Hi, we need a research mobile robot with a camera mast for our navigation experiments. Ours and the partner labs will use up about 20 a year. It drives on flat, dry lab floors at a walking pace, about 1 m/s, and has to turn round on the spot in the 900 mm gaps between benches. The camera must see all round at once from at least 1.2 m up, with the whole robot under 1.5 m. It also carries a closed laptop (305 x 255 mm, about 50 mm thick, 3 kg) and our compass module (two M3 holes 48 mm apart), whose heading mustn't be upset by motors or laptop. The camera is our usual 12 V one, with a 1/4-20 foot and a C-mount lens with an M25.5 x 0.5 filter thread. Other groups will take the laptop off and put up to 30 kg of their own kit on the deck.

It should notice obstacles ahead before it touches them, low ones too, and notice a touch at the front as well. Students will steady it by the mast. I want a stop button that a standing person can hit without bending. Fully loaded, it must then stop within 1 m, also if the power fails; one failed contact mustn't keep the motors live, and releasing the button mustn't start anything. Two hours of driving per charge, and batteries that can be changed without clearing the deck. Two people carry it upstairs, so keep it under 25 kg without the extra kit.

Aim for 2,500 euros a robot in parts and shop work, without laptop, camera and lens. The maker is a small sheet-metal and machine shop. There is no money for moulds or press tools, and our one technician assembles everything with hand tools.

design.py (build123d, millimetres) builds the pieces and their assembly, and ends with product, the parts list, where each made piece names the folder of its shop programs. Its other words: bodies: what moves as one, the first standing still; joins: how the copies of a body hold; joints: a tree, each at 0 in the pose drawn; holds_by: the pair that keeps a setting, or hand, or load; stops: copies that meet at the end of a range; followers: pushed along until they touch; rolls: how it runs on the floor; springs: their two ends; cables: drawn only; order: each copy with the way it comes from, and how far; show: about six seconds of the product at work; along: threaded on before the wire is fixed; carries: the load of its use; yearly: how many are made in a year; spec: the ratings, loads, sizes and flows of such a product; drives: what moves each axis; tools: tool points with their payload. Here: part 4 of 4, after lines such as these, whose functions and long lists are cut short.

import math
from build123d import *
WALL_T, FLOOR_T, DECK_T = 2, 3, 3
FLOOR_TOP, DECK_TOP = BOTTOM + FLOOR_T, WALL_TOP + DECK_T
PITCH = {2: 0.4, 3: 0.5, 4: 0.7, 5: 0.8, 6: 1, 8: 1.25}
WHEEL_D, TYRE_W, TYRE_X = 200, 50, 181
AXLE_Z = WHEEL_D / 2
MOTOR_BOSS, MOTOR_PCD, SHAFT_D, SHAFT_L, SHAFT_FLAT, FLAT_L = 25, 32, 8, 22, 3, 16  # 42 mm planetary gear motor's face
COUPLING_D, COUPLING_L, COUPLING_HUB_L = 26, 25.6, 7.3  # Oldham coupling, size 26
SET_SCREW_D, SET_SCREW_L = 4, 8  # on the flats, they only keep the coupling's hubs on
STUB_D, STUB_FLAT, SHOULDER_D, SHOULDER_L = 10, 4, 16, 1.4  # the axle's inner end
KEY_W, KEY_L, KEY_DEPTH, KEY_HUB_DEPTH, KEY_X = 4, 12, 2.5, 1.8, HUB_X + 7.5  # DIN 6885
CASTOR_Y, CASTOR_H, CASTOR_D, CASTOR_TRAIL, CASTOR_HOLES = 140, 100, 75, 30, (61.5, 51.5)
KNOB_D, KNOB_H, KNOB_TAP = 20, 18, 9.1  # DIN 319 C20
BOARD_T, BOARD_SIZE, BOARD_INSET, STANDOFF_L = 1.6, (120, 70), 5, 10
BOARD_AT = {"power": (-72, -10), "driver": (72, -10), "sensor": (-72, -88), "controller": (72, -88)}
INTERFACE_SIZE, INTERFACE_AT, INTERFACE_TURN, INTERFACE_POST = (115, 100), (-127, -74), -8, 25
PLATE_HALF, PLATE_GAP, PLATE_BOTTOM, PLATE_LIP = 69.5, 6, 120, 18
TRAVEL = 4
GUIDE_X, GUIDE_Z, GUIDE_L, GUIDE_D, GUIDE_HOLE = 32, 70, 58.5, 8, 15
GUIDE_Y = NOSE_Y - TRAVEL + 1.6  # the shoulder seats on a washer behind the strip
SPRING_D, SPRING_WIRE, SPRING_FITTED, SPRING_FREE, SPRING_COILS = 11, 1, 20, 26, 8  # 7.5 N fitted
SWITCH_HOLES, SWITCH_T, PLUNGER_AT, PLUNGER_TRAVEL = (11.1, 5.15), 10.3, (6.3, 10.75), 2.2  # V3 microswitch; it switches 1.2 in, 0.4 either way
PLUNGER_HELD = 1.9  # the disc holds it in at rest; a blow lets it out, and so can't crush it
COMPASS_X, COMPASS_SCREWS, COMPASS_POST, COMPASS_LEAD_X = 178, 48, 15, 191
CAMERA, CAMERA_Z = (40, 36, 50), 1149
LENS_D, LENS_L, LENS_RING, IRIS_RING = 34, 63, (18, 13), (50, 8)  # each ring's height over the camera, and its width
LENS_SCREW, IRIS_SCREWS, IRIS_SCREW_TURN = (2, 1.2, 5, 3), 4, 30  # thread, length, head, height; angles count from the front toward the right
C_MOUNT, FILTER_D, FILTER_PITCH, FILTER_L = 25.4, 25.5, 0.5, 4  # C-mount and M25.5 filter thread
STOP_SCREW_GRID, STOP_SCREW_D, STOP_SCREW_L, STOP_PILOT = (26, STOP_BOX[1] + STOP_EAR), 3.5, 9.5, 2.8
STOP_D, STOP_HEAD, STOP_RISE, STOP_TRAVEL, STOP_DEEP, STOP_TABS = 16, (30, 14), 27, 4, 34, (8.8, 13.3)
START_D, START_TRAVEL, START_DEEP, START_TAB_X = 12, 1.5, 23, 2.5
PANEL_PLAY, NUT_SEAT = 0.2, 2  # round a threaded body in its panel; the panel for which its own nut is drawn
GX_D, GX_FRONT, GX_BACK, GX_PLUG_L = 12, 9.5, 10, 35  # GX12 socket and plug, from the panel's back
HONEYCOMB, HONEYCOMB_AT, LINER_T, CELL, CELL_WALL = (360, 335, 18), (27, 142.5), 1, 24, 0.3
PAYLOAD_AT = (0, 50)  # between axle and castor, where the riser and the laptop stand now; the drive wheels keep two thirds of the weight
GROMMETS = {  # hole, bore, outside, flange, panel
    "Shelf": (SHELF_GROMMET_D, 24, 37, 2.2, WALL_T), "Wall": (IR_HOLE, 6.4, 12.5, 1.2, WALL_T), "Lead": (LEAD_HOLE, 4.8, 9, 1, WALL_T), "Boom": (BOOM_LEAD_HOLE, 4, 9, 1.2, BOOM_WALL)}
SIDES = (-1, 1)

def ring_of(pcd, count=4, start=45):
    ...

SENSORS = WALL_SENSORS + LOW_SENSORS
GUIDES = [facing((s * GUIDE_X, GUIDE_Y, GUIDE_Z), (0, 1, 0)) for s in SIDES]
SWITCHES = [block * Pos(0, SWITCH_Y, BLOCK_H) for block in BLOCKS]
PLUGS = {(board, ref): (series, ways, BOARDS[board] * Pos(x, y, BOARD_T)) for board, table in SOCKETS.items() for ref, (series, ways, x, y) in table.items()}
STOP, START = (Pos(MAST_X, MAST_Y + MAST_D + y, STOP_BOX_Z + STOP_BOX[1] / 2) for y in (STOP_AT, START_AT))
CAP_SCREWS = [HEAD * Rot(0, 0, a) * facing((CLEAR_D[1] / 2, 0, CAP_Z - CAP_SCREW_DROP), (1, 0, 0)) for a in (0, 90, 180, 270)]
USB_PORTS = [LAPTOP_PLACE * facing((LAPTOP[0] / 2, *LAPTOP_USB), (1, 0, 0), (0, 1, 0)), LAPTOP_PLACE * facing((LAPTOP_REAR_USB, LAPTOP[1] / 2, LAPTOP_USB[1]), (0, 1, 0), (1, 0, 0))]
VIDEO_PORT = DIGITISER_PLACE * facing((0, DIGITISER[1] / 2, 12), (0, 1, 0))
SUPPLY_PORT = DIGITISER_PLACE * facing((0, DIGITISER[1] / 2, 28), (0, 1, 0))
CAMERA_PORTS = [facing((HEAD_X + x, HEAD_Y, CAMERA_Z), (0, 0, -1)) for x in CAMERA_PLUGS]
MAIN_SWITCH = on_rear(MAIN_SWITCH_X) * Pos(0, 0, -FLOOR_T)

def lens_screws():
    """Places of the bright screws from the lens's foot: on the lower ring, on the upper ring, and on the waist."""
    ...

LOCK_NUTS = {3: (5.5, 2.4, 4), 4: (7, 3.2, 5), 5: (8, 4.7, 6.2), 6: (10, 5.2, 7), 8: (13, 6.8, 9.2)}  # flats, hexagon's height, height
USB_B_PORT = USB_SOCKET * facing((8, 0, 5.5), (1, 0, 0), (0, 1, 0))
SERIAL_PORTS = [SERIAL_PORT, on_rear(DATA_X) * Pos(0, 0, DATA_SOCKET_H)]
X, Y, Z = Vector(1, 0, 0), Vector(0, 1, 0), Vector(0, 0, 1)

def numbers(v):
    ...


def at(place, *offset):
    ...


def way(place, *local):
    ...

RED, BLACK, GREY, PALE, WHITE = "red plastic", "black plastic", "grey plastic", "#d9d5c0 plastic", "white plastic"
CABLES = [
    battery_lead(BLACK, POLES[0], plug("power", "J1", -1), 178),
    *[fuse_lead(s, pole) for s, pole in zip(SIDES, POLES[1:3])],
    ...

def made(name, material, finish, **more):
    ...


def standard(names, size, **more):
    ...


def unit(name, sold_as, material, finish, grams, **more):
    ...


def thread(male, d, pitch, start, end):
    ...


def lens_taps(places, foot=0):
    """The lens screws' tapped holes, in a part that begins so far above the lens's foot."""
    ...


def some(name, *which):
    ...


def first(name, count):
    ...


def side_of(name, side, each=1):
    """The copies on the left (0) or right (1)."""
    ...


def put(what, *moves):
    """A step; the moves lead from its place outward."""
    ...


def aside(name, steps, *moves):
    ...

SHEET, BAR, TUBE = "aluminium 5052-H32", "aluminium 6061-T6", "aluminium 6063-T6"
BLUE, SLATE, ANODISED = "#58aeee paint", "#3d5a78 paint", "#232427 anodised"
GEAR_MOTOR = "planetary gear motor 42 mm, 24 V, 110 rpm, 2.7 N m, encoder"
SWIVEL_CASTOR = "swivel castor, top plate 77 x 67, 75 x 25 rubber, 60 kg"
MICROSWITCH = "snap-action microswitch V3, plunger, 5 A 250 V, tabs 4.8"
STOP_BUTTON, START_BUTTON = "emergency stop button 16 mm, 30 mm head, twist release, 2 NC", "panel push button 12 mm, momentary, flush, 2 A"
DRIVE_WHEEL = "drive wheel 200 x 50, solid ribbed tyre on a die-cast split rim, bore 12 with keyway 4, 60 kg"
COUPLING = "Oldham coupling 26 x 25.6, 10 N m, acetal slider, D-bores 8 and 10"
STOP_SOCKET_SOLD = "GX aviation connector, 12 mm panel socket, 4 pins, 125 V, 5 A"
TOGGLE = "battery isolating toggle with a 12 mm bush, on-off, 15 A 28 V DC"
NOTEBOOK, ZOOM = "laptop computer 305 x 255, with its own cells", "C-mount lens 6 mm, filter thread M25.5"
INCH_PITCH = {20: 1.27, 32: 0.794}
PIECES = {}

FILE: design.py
for entry in [
    *[made(name, SHEET, BLUE) for name in ("Floor", "Front wall", "Side wall", "Bulkhead", "Wheel arch", "Front plate", "Low bracket", "Mast foot", "Mast seat", "Tray catch",
                                           "Battery tray", "Battery strap")],
    *[made(name, SHEET, "aluminium") for name in ("Shelf", "Castor bracket", "Bumper strip", "Switch disc", "Clamp plate")],
    *[made(name, BAR, "aluminium") for name in ("Deck post", "Shelf post", "Motor bracket", "Bearing housing", "Mast sleeve", "Boom sleeve")],
    *[made(name, BAR, ANODISED) for name in ("Camera block", "Lens adapter", "Mirror cap")],
    *[made(name + " board", "FR4", "green plastic") for name in ("Power", "Driver", "Sensor", "Controller", "Interface", "Infrared")],
    made("Deck", SHEET, SLATE),
    made("Mast", TUBE, BLUE),
    made("Boom", TUBE, "white paint"),
    made("Stay", "PET", WHITE, flexible=True),
    made("Axle", "steel C45", "steel"),
    made("Inner spacer", "steel C45", "steel"),
    made("Guide rod", "stainless steel 303", "stainless steel"),
    made("Guide block", "acetal (POM)", WHITE),
    made("Skid", "acetal (POM)", WHITE),
    made("Bumper spring", "spring steel", "steel"),
    made("Bumper pad", "foam", "#55585c foam"),
    made("Sensor holder", "PA12", BLACK),
    made("Stop box", "PA12", "yellow paint"),
    made("Battery pad", "foam", "black foam"),
    made("Clear tube", "acrylic", "clear"),
    made("Mirror", BAR, "polished aluminium"),
    made("Needle", "stainless steel 304", "blackened steel"),
    made("Riser", "foam", "white foam"),
    made("Tray liner", "card", "#c9a06a card"),
    standard("Deck nut, Door nut", "CLINCH M3"),
    standard("Tub nut M4, Front nut", "CLINCH M4"),
    standard("Tub nut M5, Castor bracket nut, Seat nut", "CLINCH M5"),
    standard("Shelf standoff", f"STANDOFF M3x{STANDOFF_L}"),
    standard("Plate spacer", f"STANDOFF M3x{WALL_T + PLATE_GAP}"),
    standard("Strap stud", "STUD M4x10"),
    standard("Stop box screw", f"TAPPING {STOP_SCREW_D}x{STOP_SCREW_L}"),
    standard("Board screw", "ISO7380 M3x6"),
    standard("Door screw", "ISO7380 M3x8"),
    standard("Plate screw", "ISO7380 M3x8", finish="blackened steel"),
    standard("Sensor screw", "ISO7380 M3x16"),
    standard("Switch screw", "ISO7380 M3x20"),
    standard("Spare clip screw", "ISO7380 M4x6"),
    standard("Clip screw", "ISO7380 M4x8"),
    standard("Motor screw, Disc screw, Shelf screw, Deck screw", "ISO7380 M4x10"),
    standard("Post screw", "ISO7380 M4x12"),
    standard("Castor bracket screw, Knob screw", "ISO7380 M5x10"),
    standard("Mirror screw", "ISO7380 M5x12"),
    standard("Block screw, Foot screw, Skid screw", "ISO7380 M5x14"),
    standard("Mast bolt", "ISO7380 M5x35"),
    standard("Castor bolt", "ISO7380 M8x20"),
    standard("Compass screw", "ISO4762 M3x40", material="stainless steel 316", finish="stainless steel"),
    standard("Boom bolt", "ISO4762 M4x50"),
    standard("Housing screw", "ISO4762 M5x16"),
    standard("Camera block screw", "ISO4762 M5x25"),
    standard("End screw", "ISO7380 M5x12", finish="zinc steel"),
    standard("Set screw", f"ISO4026 M{SET_SCREW_D}x{SET_SCREW_L}"),
    standard("Data socket nut, Compass nut", "ISO4032 M3"),
    standard("Sensor nut", "ISO10511 M3"),
    standard("Boom nut, Strap nut", "ISO10511 M4"),
    standard("Mast nut", "ISO7040 M5"),
    standard("Bumper nut", "ISO7040 M6"),
    standard("Castor nut", "ISO7040 M8"),
    standard("Spring washer", "ISO7089 M6"),
    standard("Bearing outer ring, Bearing inner ring", "BEARING 6001"),
    standard("Plate foot", f"FOOT 12x{PLATE_GAP}"),
    standard("Charge socket", "JACK 5.5x2.1"),
    unit("Gearbox", GEAR_MOTOR, "steel and zinc", "steel", 350, threads=[thread(False, 4, PITCH[4], (*p, 0), (*p, -8)) for p in ring_of(MOTOR_PCD)]),
    unit("Motor", GEAR_MOTOR, "zinc steel", "grey zinc steel", 352),
    unit("Motor shaft", GEAR_MOTOR, "steel C45", "steel", 11.8),
    unit("Circlip", "bore circlip DIN 472 28 x 1.2, groove 29.4 x 1.3", "spring steel", "blackened steel", 1.8, flexible=True),
    unit("Key", f"parallel key DIN6885 A 4 x 4 x {KEY_L}, steel C45", "steel C45", "steel", 1.4),
    unit("End washer", "large or penny washer M5, 20 x 1.2, zinc steel", "steel", "zinc steel", 2.8),
    unit("Lock washer", "spring lock washer M5, DIN 127 B, 5.1 x 9.2 x 1.2", "spring steel", "zinc steel", 0.4),
    *[unit(name, COUPLING, "aluminium", "aluminium", grams, threads=[thread(False, SET_SCREW_D, PITCH[SET_SCREW_D], (COUPLING_D / 2, 0, COUPLING_HUB_L / 2), (flat, 0, COUPLING_HUB_L / 2))])
      for name, flat, grams in (("Coupling driver", SHAFT_FLAT, 10), ("Coupling follower", STUB_FLAT, 9.5))],
    unit("Coupling slider", COUPLING, "acetal (POM)", BLACK, 4.7),
    unit("Tyre", DRIVE_WHEEL, "rubber NR", "black rubber", 600),
    unit("Outer rim", DRIVE_WHEEL, "aluminium A380", "aluminium", 250),
    unit("Inner rim", DRIVE_WHEEL, "aluminium A380", "aluminium", 170),
    unit("Rim bolt", DRIVE_WHEEL, "steel", "zinc steel", 3, threads=[thread(True, 5, PITCH[5], 0, -14)]),
    unit("Rim nut", DRIVE_WHEEL, "steel", "zinc steel", 1.4, threads=[thread(False, 5, PITCH[5], 0, LOCK_NUTS[5][1])]),
    unit("Castor plate", SWIVEL_CASTOR, "steel", "zinc steel", 153),
    unit("Castor fork", SWIVEL_CASTOR, "steel", "zinc steel", 194),
    unit("Castor wheel", SWIVEL_CASTOR, "PP and rubber", "dark grey plastic", 92),
    unit("Bumper switch", MICROSWITCH, "PBT", BLACK, 6.1),
    unit("Switch plunger", MICROSWITCH, "PBT", RED, 0.1),
    unit("Infrared emitter", "infrared emitter 5 mm, 940 nm, 100 mA", "epoxy", "#1a1d2e plastic", 0.3),
    unit("Infrared receiver", "phototransistor 5 mm with daylight filter", "epoxy", BLACK, 0.3),
    unit("Sensor connector", "JST PH side header with plug, 4 ways, 2 A", "PA66", WHITE, 0.6),
    *[unit(f"Connector {series}{ways}", f"JST {series} header with plug, {ways} ways, {10 if series == 'VH' else 3} A", "PA66", WHITE, round(ways * (0.6 if series == "VH" else 0.2), 1))
      for series, ways in sorted({key[:2] for key in PLUGS.values()})],
    unit("Battery", "sealed lead battery 12 V 7.2 Ah, 151 x 65 x 94, tabs 6.3", "ABS and lead", "#26282b plastic", 2500),
    unit("Receptacle", "insulated push-on receptacle 6.3 with hood, for 1.5 mm2, 15 A", "brass and PVC", RED, 2),
    unit("Tray knob", "ball knob DIN 319 C20, M5, black", "phenolic plastic", "polished black plastic", 5.5, threads=[thread(False, 5, PITCH[5], 0, KNOB_TAP)]),
    unit("Stop button body", STOP_BUTTON, "PA6", BLACK, 5, threads=[thread(True, STOP_D, 1, -9.5, -0.5)]),
    unit("Stop button head", STOP_BUTTON, "PA6", RED, 6),
    unit("Stop button nut", STOP_BUTTON, "PA6", GREY, 1.5, threads=[thread(False, STOP_D, 1, -NUT_SEAT - 3.9, -NUT_SEAT)]),
    unit("Stop button contacts", STOP_BUTTON, "PA6", GREY, 5),
    unit("Start button body", START_BUTTON, "stainless steel 304", "stainless steel", 5, threads=[thread(True, START_D, 0.75, 0, -12)]),
    unit("Start button", START_BUTTON, "stainless steel 304", "stainless steel", 0.8),
    unit("Start button nut", START_BUTTON, "brass", "nickel", 1.1, threads=[thread(False, START_D, 0.75, -NUT_SEAT, -NUT_SEAT - 3)]),
    unit("Stop socket", STOP_SOCKET_SOLD, "zinc alloy", "nickel", 6.2, threads=[thread(True, GX_D, 1, 0, GX_FRONT)]),
    unit("Stop socket nut", STOP_SOCKET_SOLD, "brass", "nickel", 1, threads=[thread(False, GX_D, 1, NUT_SEAT, NUT_SEAT + 2)]),
    unit("Stop plug", "GX aviation plug GX12-4, 4 contacts, 5 mm cable, 125 V, 5 A", "zinc alloy", "nickel", 12.6, threads=[thread(False, GX_D, 1, GX_FRONT - 4, GX_FRONT)]),
    unit("Bullet connector", "pair of insulated bullet terminals 4 mm", "brass and PVC", "#d8d8d4 plastic", 1.5),
    unit("Main switch", TOGGLE, "phenolic and brass", BLACK, 22, threads=[thread(True, 12, 1, 0.5, 12)]),
    unit("Main switch lever", TOGGLE, "brass", "chrome", 4),
    unit("Fuse holder", "panel fuse holder 5 x 20, 10 A, with a slow 10 A fuse", "PBT", BLACK, 7, threads=[thread(True, 12, 1, -12, -0.5)]),
    *[unit(name, "panel nut M12 x 1, 14 across flats", "brass", "nickel", 1.2, threads=[thread(False, 12, 1, 0, 2.5)]) for name in ("Main switch nut", "Fuse holder nut")],
    unit("Data socket post", "D-sub jack post M3, 6 high, 8 mm stud", "brass", "nickel", 1, threads=[thread(True, 3, PITCH[3], 0, -8)]),
    unit("Charge socket nut", "panel nut M8 x 1, 10 across flats", "brass", "nickel", 0.6, threads=[thread(False, 8, 1, 0, 2)]),
    unit("Data socket", "D-sub socket DE-9, solder cups", "steel and PBT", "zinc steel", 6),
    *[unit(f"{name} grommet", f"rubber grommet for a {hole} mm hole, {hole} x {bore}, {panel} mm panel", "rubber", "black rubber", grams, flexible=True)
      for (name, (hole, bore, _, _, panel)), grams in zip(GROMMETS.items(), (4.2, 0.4, 0.2, 0.2))],
    standard("Gland", "GLAND M12", finish=BLACK),
    unit("Gland nut", "gland locknut M12 x 1.5, 15 across flats", "brass", "nickel", 2, threads=[thread(False, 12, 1.5, 0, 2.8)]),
    unit("Edge trim", "self-adhesive rubber edge profile 12 x 7, cut to length", "rubber EPDM", "#22252a rubber", 125, flexible=True),
    unit("Name plate", "self-adhesive name plate 60 x 20, blank", "aluminium", "#8c80a8 anodised", 1.6),
    unit("Compass spacer", f"round spacer M3 x {COMPASS_POST}, bore 3.2, outside 6, nylon", "PA6", WHITE, 0.4),
    unit("Interface post", f"male-female hexagon standoff M3 x {INTERFACE_POST} + 6", "brass", "nickel", 5,
         threads=[thread(True, 3, PITCH[3], 0, -6), thread(False, 3, PITCH[3], INTERFACE_POST, INTERFACE_POST - 6)]),
    unit("Bracket thumb screw", "knurled thumb screw M4 x 8, head 12", "steel", "blackened steel", 7, threads=[thread(True, 4, PITCH[4], 0, -8)]),
    unit("Cap screw", "knurled thumb screw M3 x 10, head 7", "brass", "nickel", 3, threads=[thread(True, 3, PITCH[3], 0, -10)]),
    unit("Camera screw", "socket cap screw 1/4-20 UNC x 1 1/4", "steel", "zinc steel", 10, threads=[thread(True, 6.35, INCH_PITCH[20], 0, -31.75)]),
    unit("Lead clip", "nylon P-clip for 5 mm cable, M4", "PA6", WHITE, 0.7, flexible=True),
    *[unit(name, f"cloth adhesive tape, {colour}", "fabric", finish, 2, flexible=True) for name, colour, finish in (
        ("Foot tape", "dark grey", "#3b414b plastic"), ("Cable tape", "dark grey", "#3b414b plastic"), ("Grey tape", "dark grey", "#3b414b plastic"), ("Top tape", "dark grey", "#3b414b plastic"),
        ("White tape", "white", WHITE), ("Tape patch", "white", WHITE), ("Deck tape", "white", WHITE), ("Edge tape", "light grey", "#9fb0b8 plastic"))],
    unit("Compass", "electronic compass module, I2C, 5 V 20 mA", "FR4", "#2f7a45 plastic", 8),
    unit("Camera", "colour CCD video camera, C-mount, 12 V 2.4 W", "aluminium", "#ecece6 paint", 130,
         threads=[thread(False, C_MOUNT, INCH_PITCH[32], CAMERA[2], CAMERA[2] - 6), thread(False, 6.35, INCH_PITCH[20], (0, CAMERA[1] / 2, CAMERA[2] / 2), (0, CAMERA[1] / 2 - 8, CAMERA[2] / 2))]),
    unit("Lens", ZOOM, "aluminium and glass", ANODISED, 105, threads=[thread(True, C_MOUNT, INCH_PITCH[32], 0, -4), thread(False, FILTER_D, FILTER_PITCH, LENS_L, LENS_L - FILTER_L - 1),
                                                                       *lens_taps(lens_screws()[-1:])]),
    # the focus and iris rings turn, and are locked here by their screws
    unit("Lens ring", ZOOM, "aluminium", "chrome", 9, threads=lens_taps(lens_screws()[:1], LENS_RING[0])),
    unit("Iris ring", ZOOM, "aluminium", "#666c72 anodised", 6.5, threads=lens_taps(lens_screws()[1:-1], IRIS_RING[0])),
    unit("Lens screw", ZOOM, "brass", "chrome", 0.5, threads=[thread(True, LENS_SCREW[0], PITCH[LENS_SCREW[0]], 0, -LENS_SCREW[1])]),
    unit("Video plug", "BNC plug, 75 ohm, with boot", "brass", "nickel", 14),
    unit("Supply plug", "barrel plug 5.5 x 2.1", "PVC and brass", BLACK, 5),
    unit("USB socket", "USB B board socket", "steel and PBT", "nickel", 3),
    unit("USB B plug", "moulded USB B plug", "PVC and steel", BLACK, 6),
    unit("USB A plug", "moulded USB A plug", "PVC and steel", PALE, 6),
    unit("Serial plug", "moulded D-sub plug DE-9", "PVC and steel", PALE, 28),
    unit("Riser pad", "self-adhesive hook-and-loop pad 50 x 50", "PA6", BLACK, 2),
    unit("Digitiser pad", "self-adhesive hook-and-loop strip 80 x 14", "PA6", BLACK, 1),
    unit("Tray core", f"paper honeycomb, {CELL} mm cells, {HONEYCOMB[2]} thick, cut to size", "card", "#c9a06a card", 45),
    unit("Laptop", NOTEBOOK, "PC-ABS", "#3c3e44 plastic", 2300),
    unit("Laptop lid", NOTEBOOK, "PC-ABS", "#4b4b4c plastic", 700),
    unit("Laptop lamp", NOTEBOOK, "PC", "#ffb428 plastic", 0.2),
    unit("Digitiser", "USB video digitiser, 12 V 3 W", "ABS", "#c8c8c2 plastic", 110),
]:
    PIECES.update(entry)

WHEEL_UNIT = {"Inner rim": 1, "Outer rim": 1, "Tyre": 1, "Rim bolt": 4, "Rim nut": 4}

WHEEL_PIECES = {"Motor shaft": 1, "Coupling driver": 1, "Coupling slider": 1, "Coupling follower": 1, "Set screw": 2, "Axle": 1, "Bearing inner ring": 2, "Inner spacer": 1, "Key": 1, **WHEEL_UNIT,
                "End washer": 1, "Lock washer": 1, "End screw": 1}
NAMED_SIDES = list(enumerate(("left", "right")))
CONNECTOR_COPIES = {key: f"Connector {series}{ways}-{[k for k, v in PLUGS.items() if v[:2] == (series, ways)].index(key) + 1}" for key, (series, ways, _) in PLUGS.items()}
MAST_TAPES = ["Foot tape-1", "Cable tape-1", "Grey tape-1", "White tape-1", "Top tape-1"]


def joined(how, *pairs):
    return [[copy, other, how] for group, other in pairs for copy in (group if isinstance(group, list) else [group])]


JOINS = [
    *joined("weld", (["Front wall-1", *first("Side wall", 2), *first("Bulkhead", 2), *first("Tray catch", 2)], "Floor-1"), (first("Side wall", 2), "Front wall-1"),
            (["Side wall-1", "Bulkhead-1"], "Mast seat-1"),
            *[([f"Side wall-{n}", f"Bulkhead-{n}"], f"Wheel arch-{n}") for n in (1, 2)]),
    *joined("press", (some("Tub nut M4", 5, 6) + some("Tub nut M5", 1, 2) + first("Door nut", 8), "Floor-1"), (first("Plate spacer", 2), "Front wall-1"), (first("Castor bracket nut", 2), "Castor bracket-1"),
            *[(side_of("Tub nut M4", k, 2) + some("Tub nut M5", *range(3 + 4 * k, 7 + 4 * k)), f"Bulkhead-{k + 1}") for k in (0, 1)],
            *[(side_of("Strap stud", k, 2), f"Battery tray-{k + 1}") for k in (0, 1)], (first("Shelf standoff", 16), "Shelf-1"), (first("Deck nut", 4), "Deck-1"),
            (first("Seat nut", 4), "Mast seat-1"), (some("Front nut", 1, 2), "Front plate-1"), (some("Front nut", 3, 4), "Low bracket-1")),
    *joined("solder", *[(copy, f"{board.title()} board-1") for (board, _), copy in CONNECTOR_COPIES.items()], ("USB socket-1", "Interface board-1"),
            *[([f"{name}-{n}" for name in ("Infrared emitter", "Infrared receiver", "Sensor connector")], f"Infrared board-{n}") for n in range(1, 7)]),
    *joined("glue", ("Bumper pad-1", "Bumper strip-1"), ("Deck tape-1", "Deck-1"), ("Edge tape-1", "Low bracket-1"), (["Front wall-1", *first("Side wall", 2), "Floor-1"], "Edge trim-1"),
            (["Name plate-1", *first("Plate foot", 2)], "Front plate-1"),
            *[(f"Battery pad-{n}", f"Battery tray-{n}") for n in (1, 2)], ([*MAST_TAPES, "Tape patch-1", "Stay-1"], "Mast-1"), ("Stay-1", "Boom-1"), ("Clear tube-1", "Lens adapter-1"),
            ("Needle-1", "Mirror-1"), ("Tray liner-1", "Riser-1"), (first("Tray liner", 2), "Tray core-1")),
    # each hook-and-loop pad is two halves, stuck on either side, that peel apart
    *joined("glue", (["Digitiser pad-1", *first("Riser pad", 4)], "Deck-1"), (first("Riser pad", 4), "Riser-1"), ("Digitiser-1", "Digitiser pad-1")),
    # plugs pull out by hand: springs, a bayonet or locking screws hold them
    *joined("press", (["Video plug-1", "Supply plug-1"], "Camera-1"), (["Video plug-2", "Supply plug-2"], "Digitiser-1"), ("USB B plug-1", "USB socket-1"),
            (["USB A plug-1", "USB A plug-2", "Serial plug-1"], "Laptop-1"), ("Serial plug-2", "Data socket-1"), *[(side_of("Receptacle", k, 2), f"Battery-{k + 1}") for k in (0, 1)]),
    *joined("snap", (first("Shelf grommet", 2), "Shelf-1"), (first("Wall grommet", 2), "Front wall-1"), (first("Lead grommet", 2), "Front plate-1"), ("Lead grommet-3", "Low bracket-1"),
            (some("Lead grommet", 4, 5), "Mast-1"), ("Boom grommet-1", "Boom-1")),
    *joined("rests", ("Laptop-1", "Tray liner-2")),
]


def drive_steps(k, side):
    """Motor, set and housing screws go in with thread locker."""
    out, n = X * SIDES[k], k + 1
    bearing = [[f"Bearing outer ring-{m}", f"Bearing inner ring-{m}"] for m in (2 * n - 1, 2 * n)]
    return [
        *aside(f"{side} motor", [put([f"Gearbox-{n}", f"Motor-{n}", f"Motor shaft-{n}"]), put(f"Motor bracket-{n}", out * 30), put(side_of("Motor screw", k, 4), out * 30),
                                 put(f"Coupling driver-{n}", out * 25), put(f"Set screw-{2 * n - 1}", Z * 15), put(f"Coupling slider-{n}", out * 25)], out * 200),
        *aside(f"{side} housing", [put(f"Bearing housing-{n}"), put(f"Circlip-{2 * n - 1}", -out * 45), put(f"Circlip-{2 * n}", out * 15), put(bearing[0], -out * 45),
                                   *aside(f"{side} axle", [put(f"Axle-{n}"), put(f"Coupling follower-{n}", -out * 15), put(f"Set screw-{2 * n}", Z * 15)], -out * 70),
                                   put(f"Inner spacer-{n}", out * 50), put(bearing[1], out * 45)], out * 70),
        put(side_of("Housing screw", k, 4), out * 80),
        put(f"Key-{n}", Z * 10, out * 40),
        put([copy for name, each in WHEEL_UNIT.items() for copy in side_of(name, k, each)], out * 70),
        put(f"End washer-{n}", out * 10),
        put(f"Lock washer-{n}", out * 10),
        put(f"End screw-{n}", out * 20),
    ]


def sensor_steps(n, *moves):
    inward = way(SENSORS[n - 1], 0, 0, 1)
    return [
        *aside(f"sensor {n}", [put(f"Infrared board-{n}"), put([f"Infrared emitter-{n}", f"Infrared receiver-{n}"], -inward * 10), put(f"Sensor connector-{n}", inward * 10),
                               put(f"Sensor holder-{n}", -inward * 15)], inward * 6, *moves),
        put(f"Sensor screw-{n}", -inward * 25),
        put(f"Sensor nut-{n}", inward * 8, *moves),
    ]


def board_steps(board, *more):
    headers = [copy for (on, _), copy in CONNECTOR_COPIES.items() if on == board]
    return aside(f"{board} board", [put(f"{board.title()} board-1"), put([*headers, *more], Z * 25)], Z * 130)


ORDER = [
    # the tub is welded with its nuts in, and then coated
    put("Floor-1"),
    put(some("Tub nut M4", 5, 6), -Z * 10, -Y * 40),
    put(some("Tub nut M5", 1, 2), -Z * 10),
    put(first("Door nut", 8), -Y * 40, Z * 220),
    *[step for k, side in NAMED_SIDES for step in (
        *aside(f"{side} bulkhead", [put(f"Bulkhead-{k + 1}"), put(side_of("Tub nut M4", k, 2), -Z * 10, X * SIDES[k] * 20), put(some("Tub nut M5", *range(3 + 4 * k, 7 + 4 * k)), -X * SIDES[k] * 10)], Z * 220),
        put(f"Wheel arch-{k + 1}", X * SIDES[k] * 70),
        put(f"Side wall-{k + 1}", X * SIDES[k] * 20))],
    *aside("mast seat", [put("Mast seat-1"), put(first("Seat nut", 4), -Z * 35)], Z * 40),
    put(first("Tray catch", 2), Z * 220),
    *aside("front wall", [put("Front wall-1"), put(first("Plate spacer", 2), Y * 15)], -Y * 60),
    # castor and drives
    *aside("castor bracket", [put("Castor bracket-1"), put(first("Castor bracket nut", 2), -Y * 10, Z * 20)], -Y * 30, Z * 220),
    put(some("Castor bracket screw", 1, 2), Z * 220),
    put(some("Castor bracket screw", 3, 4), Y * 20),
    put(["Castor plate-1", "Castor fork-1", "Castor wheel-1"], -Z * 110),
    *[put(side_of("Castor bolt", k, 2), -Z * 22, X * SIDES[k] * 15, -Z * 100) for k in (0, 1)],
    put(first("Castor nut", 4), Z * 160),
    put(first("Skid", 4), -Z * 20),
    put(first("Skid screw", 4), Z * 220),
    *[step for k, side in NAMED_SIDES for step in drive_steps(k, side)],
    # bumper and sensors
    *[step for k, side in NAMED_SIDES for step in aside(f"{side} guide", [
        put(f"Guide rod-{k + 1}"), put(f"Switch disc-{k + 1}", Y * 10), put(f"Disc screw-{k + 1}", Y * 15), put(f"Guide block-{k + 1}", -Y * 75),
        put([f"Bumper switch-{k + 1}", f"Switch plunger-{k + 1}"], Z * 30), put(side_of("Switch screw", k, 2), Z * 30)], Y * 25, Z * 220)],
    put(first("Block screw", 4), -Z * 20),
    put(first("Bumper spring", 2), -Y * 35),
    put(first("Spring washer", 2), -Y * 15),
    put("Bumper strip-1", -Y * 60),
    put(first("Bumper nut", 2), -Y * 15),
    put("Bumper pad-1", -Y * 60),
    put(first("Wall grommet", 2), -Y * 10),
    *[step for n in (1, 2, 3, 4) for step in sensor_steps(n, Z * 70)],
    # controls and boards; plain nuts get thread locker
    put("Fuse holder-1", Y * 40),
    put("Fuse holder nut-1", -Y * 40, Z * 120),
    put(["Main switch-1", "Main switch lever-1"], -Y * 13, X * 2.5, -Y * 45, Z * 80),
    put("Main switch nut-1", Y * 11, -X * 2.5, Y * 30),
    put(["Charge socket-1", "Data socket-1"], Y * 20),
    put(first("Data socket post", 2), Y * 20),
    put(["Charge socket nut-1", *first("Data socket nut", 2)], -Y * 35, Z * 80),
    put(first("Shelf post", 4) + first("Deck post", 2), Z * 220),
    put(first("Post screw", 6), -Z * 20),
    *aside("shelf", [put("Shelf-1"), put(first("Shelf standoff", 16), -Z * 15), put(first("Shelf grommet", 2), Z * 10)], Z * 130),
    put(first("Shelf screw", 4), Z * 130),
    *[step for board in BOARD_AT for step in board_steps(board)],
    put(first("Board screw", 16), Z * 130),
    # deck and front
    *aside("deck", [put("Deck-1"), put(first("Deck nut", 4), -Z * 10), put(first("Gland", 2), Z * 15), put(first("Gland nut", 2), -Z * 10),
                    put("Stop socket-1", -Z * 15), put("Stop socket nut-1", Z * 15)], Z * 20),
    put(first("Deck screw", 8), Z * 60),
    put("Edge trim-1", Z * 70),
    *aside("front plate", [put("Front plate-1"), *[put(f"Front nut-{k + 1}", -X * SIDES[k] * 10, -Y * 20) for k in (0, 1)], put(first("Plate foot", 2), Y * 30),
                           put([*first("Lead grommet", 2), "Name plate-1"], -Y * 30)], -Y * 70),
    put(first("Plate screw", 2), -Y * 30),
    *aside("low bracket", [put("Low bracket-1"), put(some("Front nut", 3, 4), -Z * 50), *sensor_steps(5, -Z * 50), *sensor_steps(6, -Z * 50), put("Lead grommet-3", Z * 30),
                           put(["Lead clip-1", "Edge tape-1"], Z * 30), put(["Spare clip screw-1", "Clip screw-1"], Z * 40)], -Y * 70),
    *[put(f"Bracket thumb screw-{k + 1}", X * SIDES[k] * 15, -Y * 60) for k in (0, 1)],
    # mast, boom and head
    put(first("Mast foot", 2), Z * 10),
    put(first("Foot screw", 4), Z * 60),
    *aside("mast", [put("Mast-1"), put(some("Lead grommet", 4, 5), Y * 10),
                    *aside("stop box", [put("Stop box-1"), put(["Stop button body-1", "Stop button head-1"], Z * 15), put("Stop button nut-1", -Z * 8, -Y * 80),
                                        put("Stop button contacts-1", -Z * 8, -Y * 80), put(["Start button body-1", "Start button-1"], Z * 30), put("Start button nut-1", -Z * 22, -Y * 45)], Y * 10),
                    put(first("Stop box screw", 4), Y * 100)], Z * 50),
    put(first("Mast bolt", 2), -Y * 60),
    put(first("Mast nut", 2), Y * 25),
    *aside("boom", [put("Boom-1"), put(first("Boom sleeve", 2), -Y * 25), put("Boom grommet-1", Z * 10), put(first("Compass spacer", 2), Z * 10),
                    put("Compass-1", Z * 15), put(first("Compass screw", 2), Z * 50), put(some("Boom sleeve", 3, 4), -Z * 30), put(first("Compass nut", 2), -Z * 10)], -Y * 20),
    put(first("Boom bolt", 2), -Y * 60),
    put("Clamp plate-1", Y * 20),
    put(first("Boom nut", 2), Y * 20),
    put("Stay-1", -Y * 30),
    put("Tape patch-1", -Y * 10),
    *[{"put": [tape], "in_place": "wound"} for tape in MAST_TAPES],
    put(first("Mast sleeve", 2), Y * 25),
    put("Camera block-1", -Y * 10),
    put("Camera block screw-1", Y * 35),
    put("Camera-1", -Y * 25),
    put("Camera screw-1", Y * 40),
    put(["Lens-1", "Lens ring-1", "Iris ring-1", *first("Lens screw", len(lens_screws()))], Z * 30),
    *aside("head", [put("Lens adapter-1"), put("Clear tube-1", Z * 10),
                    *aside("mirror", [put("Mirror cap-1"), put("Mirror-1", -Z * 10), put("Mirror screw-1", Z * 20), put("Needle-1", -Z * 10)], Z * 85),
                    *[put(f"Cap screw-{k + 1}", way(place, 0, 0, 15)) for k, place in enumerate(CAP_SCREWS)]], Z * 10),
    # payload on the deck
    put(first("Interface post", 4), Z * 20),
    *board_steps("interface", "USB socket-1"),
    put(some("Board screw", 17, 18, 19, 20), Z * 30),
    put([*first("Riser pad", 4), "Digitiser pad-1", "Deck tape-1"], Z * 60),
    put("Digitiser-1", Z * 60),
    put("Riser-1", Z * 70),
    *aside("tray", [put("Tray liner-1"), put("Tray core-1", Z * 10), put("Tray liner-2", Z * 10)], Z * 30),
    put(["Laptop-1", "Laptop lid-1", "Laptop lamp-1"], Z * 30),
    # each battery is strapped into its tray on the bench; the leads are pushed on while the tray stands 90 mm out
    *[step for k, side in NAMED_SIDES for step in aside(f"{side} battery", [
        put(f"Battery tray-{k + 1}"), put(side_of("Strap stud", k, 2), -Z * 15), put(f"Knob screw-{k + 1}", -Y * 15, Z * 80), put(f"Tray knob-{k + 1}", Y * 15), put(f"Battery pad-{k + 1}", Z * 140),
        put(f"Battery-{k + 1}", Z * 140), put(f"Battery strap-{k + 1}", Z * 140), put(side_of("Strap nut", k, 2), Z * 140), put(side_of("Receptacle", k, 2), -Y * 20, Z * 50)], Y * 290)],
    put(first("Door screw", 8), Y * 100),
    # plugs
    put("Stop plug-1", Z * 15),
    put("Bullet connector-1", -X * 20),
    *[put(copy, way(port, 0, 0, 15)) for copy, port in (("Video plug-1", CAMERA_PORTS[0]), ("Supply plug-1", CAMERA_PORTS[1]), ("Video plug-2", VIDEO_PORT), ("Supply plug-2", SUPPLY_PORT),
                                                      ("USB B plug-1", USB_B_PORT), *zip(first("USB A plug", 2), USB_PORTS), *zip(first("Serial plug", 2), SERIAL_PORTS))],
]

product = {
    "name": "Research robot with panoramic camera mast",
    "yearly": 20,
    "pieces": PIECES,
    "bodies": {
        "base": ["Floor-1"],
        **{f"{side} wheel": [copy for name, each in WHEEL_PIECES.items() for copy in side_of(name, k, each)] for k, side in NAMED_SIDES},
        "castor fork": ["Castor fork-1"],
        "castor wheel": ["Castor wheel-1"],
        "bumper": ["Bumper strip-1", "Bumper pad-1", *first("Guide rod", 2), *first("Switch disc", 2), *first("Disc screw", 2), *first("Spring washer", 2), *first("Bumper nut", 2)],
        **{f"{side} plunger": [f"Switch plunger-{k + 1}"] for k, side in NAMED_SIDES},
        "stop head": ["Stop button head-1"],
        "start button": ["Start button-1"],
        "switch lever": ["Main switch lever-1"],
    },
    "joins": JOINS,
    "joints": [
        *[{"name": f"{side} wheel", "type": "hinge", "on": "base", "moves": f"{side} wheel", "at": [SIDES[k] * TYRE_X, 0, AXLE_Z], "axis": [1, 0, 0]} for k, side in NAMED_SIDES],
        {"name": "castor swivel", "type": "hinge", "on": "base", "moves": "castor fork", "at": [0, CASTOR_Y, CASTOR_H], "axis": [0, 0, 1]},
        {"name": "castor wheel", "type": "hinge", "on": "castor fork", "moves": "castor wheel", "at": [0, CASTOR_Y + CASTOR_TRAIL, CASTOR_D / 2], "axis": [1, 0, 0]},
        # a blow on a corner also rocks the bumper by 2 degrees about the far disc, and frees only the near switch
        {"name": "bumper", "type": "slide", "on": "base", "moves": "bumper", "at": [0, GUIDE_Y, GUIDE_Z], "axis": [0, 1, 0], "range": [0, TRAVEL]},
        *[{"name": f"{side} plunger", "type": "slide", "on": "base", "moves": f"{side} plunger", "at": numbers(at(SWITCHES[k], *PLUNGER_AT, SWITCH_T / 2)), "axis": [0, 1, 0],
           "range": numbers([PLUNGER_HELD - PLUNGER_TRAVEL, PLUNGER_HELD])} for k, side in NAMED_SIDES],
        # the head latches when pressed, and a twist frees it
        {"name": "stop button", "type": "slide", "on": "base", "moves": "stop head", "at": numbers(STOP.position), "axis": [0, 0, -1], "range": [0, STOP_TRAVEL]},
        {"name": "start button", "type": "slide", "on": "base", "moves": "start button", "at": numbers(START.position), "axis": [0, 0, -1], "range": [0, START_TRAVEL]},
        {"name": "main switch", "type": "hinge", "on": "base", "moves": "switch lever", "at": numbers(at(MAIN_SWITCH, 0, 0, 7.8)), "axis": numbers(way(MAIN_SWITCH, 0, 1, 0)), "range": [0, 26],
         "holds_by": ["Main switch lever-1", "Main switch-1"]},
    ],
    "drives": [{"joint": f"{side} wheel", "by": [f"Motor-{k + 1}", f"Motor shaft-{k + 1}"], "rated": 2.7, "peak": 4.3, "speed": 570} for k, side in NAMED_SIDES],
    "stops": [{"joint": "bumper", "at": 0, "between": ["Switch disc-1", "Guide block-1"]}, {"joint": "bumper", "at": TRAVEL, "between": ["Bumper strip-1", "Front wall-1"]}],
    "followers": [{"joint": f"{side} plunger", "between": [f"Switch plunger-{k + 1}", f"Switch disc-{k + 1}"], "toward": 1} for k, side in NAMED_SIDES],
    "springs": [{"copy": f"Bumper spring-{k + 1}", "from": ["bumper", numbers(place.position)], "to": ["base", numbers(at(place, 0, 0, SPRING_FITTED))]} for k, place in enumerate(GUIDES)],
    # it also steers, and turns on the spot, by unequal wheel speeds
    "rolls": {"along": [0, -1, 0], "wheels": [["left wheel", "Tyre-1"], ["right wheel", "Tyre-2"], ["castor wheel", "Castor wheel-1"]]},
    "cables": CABLES,
    "order": ORDER,
    "show": [
        {"move": {"roll": 700}, "seconds": 2},
        {"move": {"roll": 700 + TRAVEL, "bumper": TRAVEL}, "seconds": 0.3},
        {"move": {"roll": 700, "bumper": 0}, "seconds": 0.3},
        {"move": {"roll": 550, "castor swivel": 180}, "seconds": 0.7},
        {"move": {"roll": 100}, "seconds": 1.3},
        {"move": {"roll": 250, "castor swivel": 360}, "seconds": 0.7},
        {"move": {"roll": 550}, "seconds": 0.9},
    ],
    "tools": [{"on": "Deck-1", "at": [*PAYLOAD_AT, DECK_TOP], "payload_kg": 30}],
    "carries": [{"on": ["Deck-1"], "newtons": 300}],
    "spec": {"grams": 22500, "volts": 24},  # the mass is an estimate
}
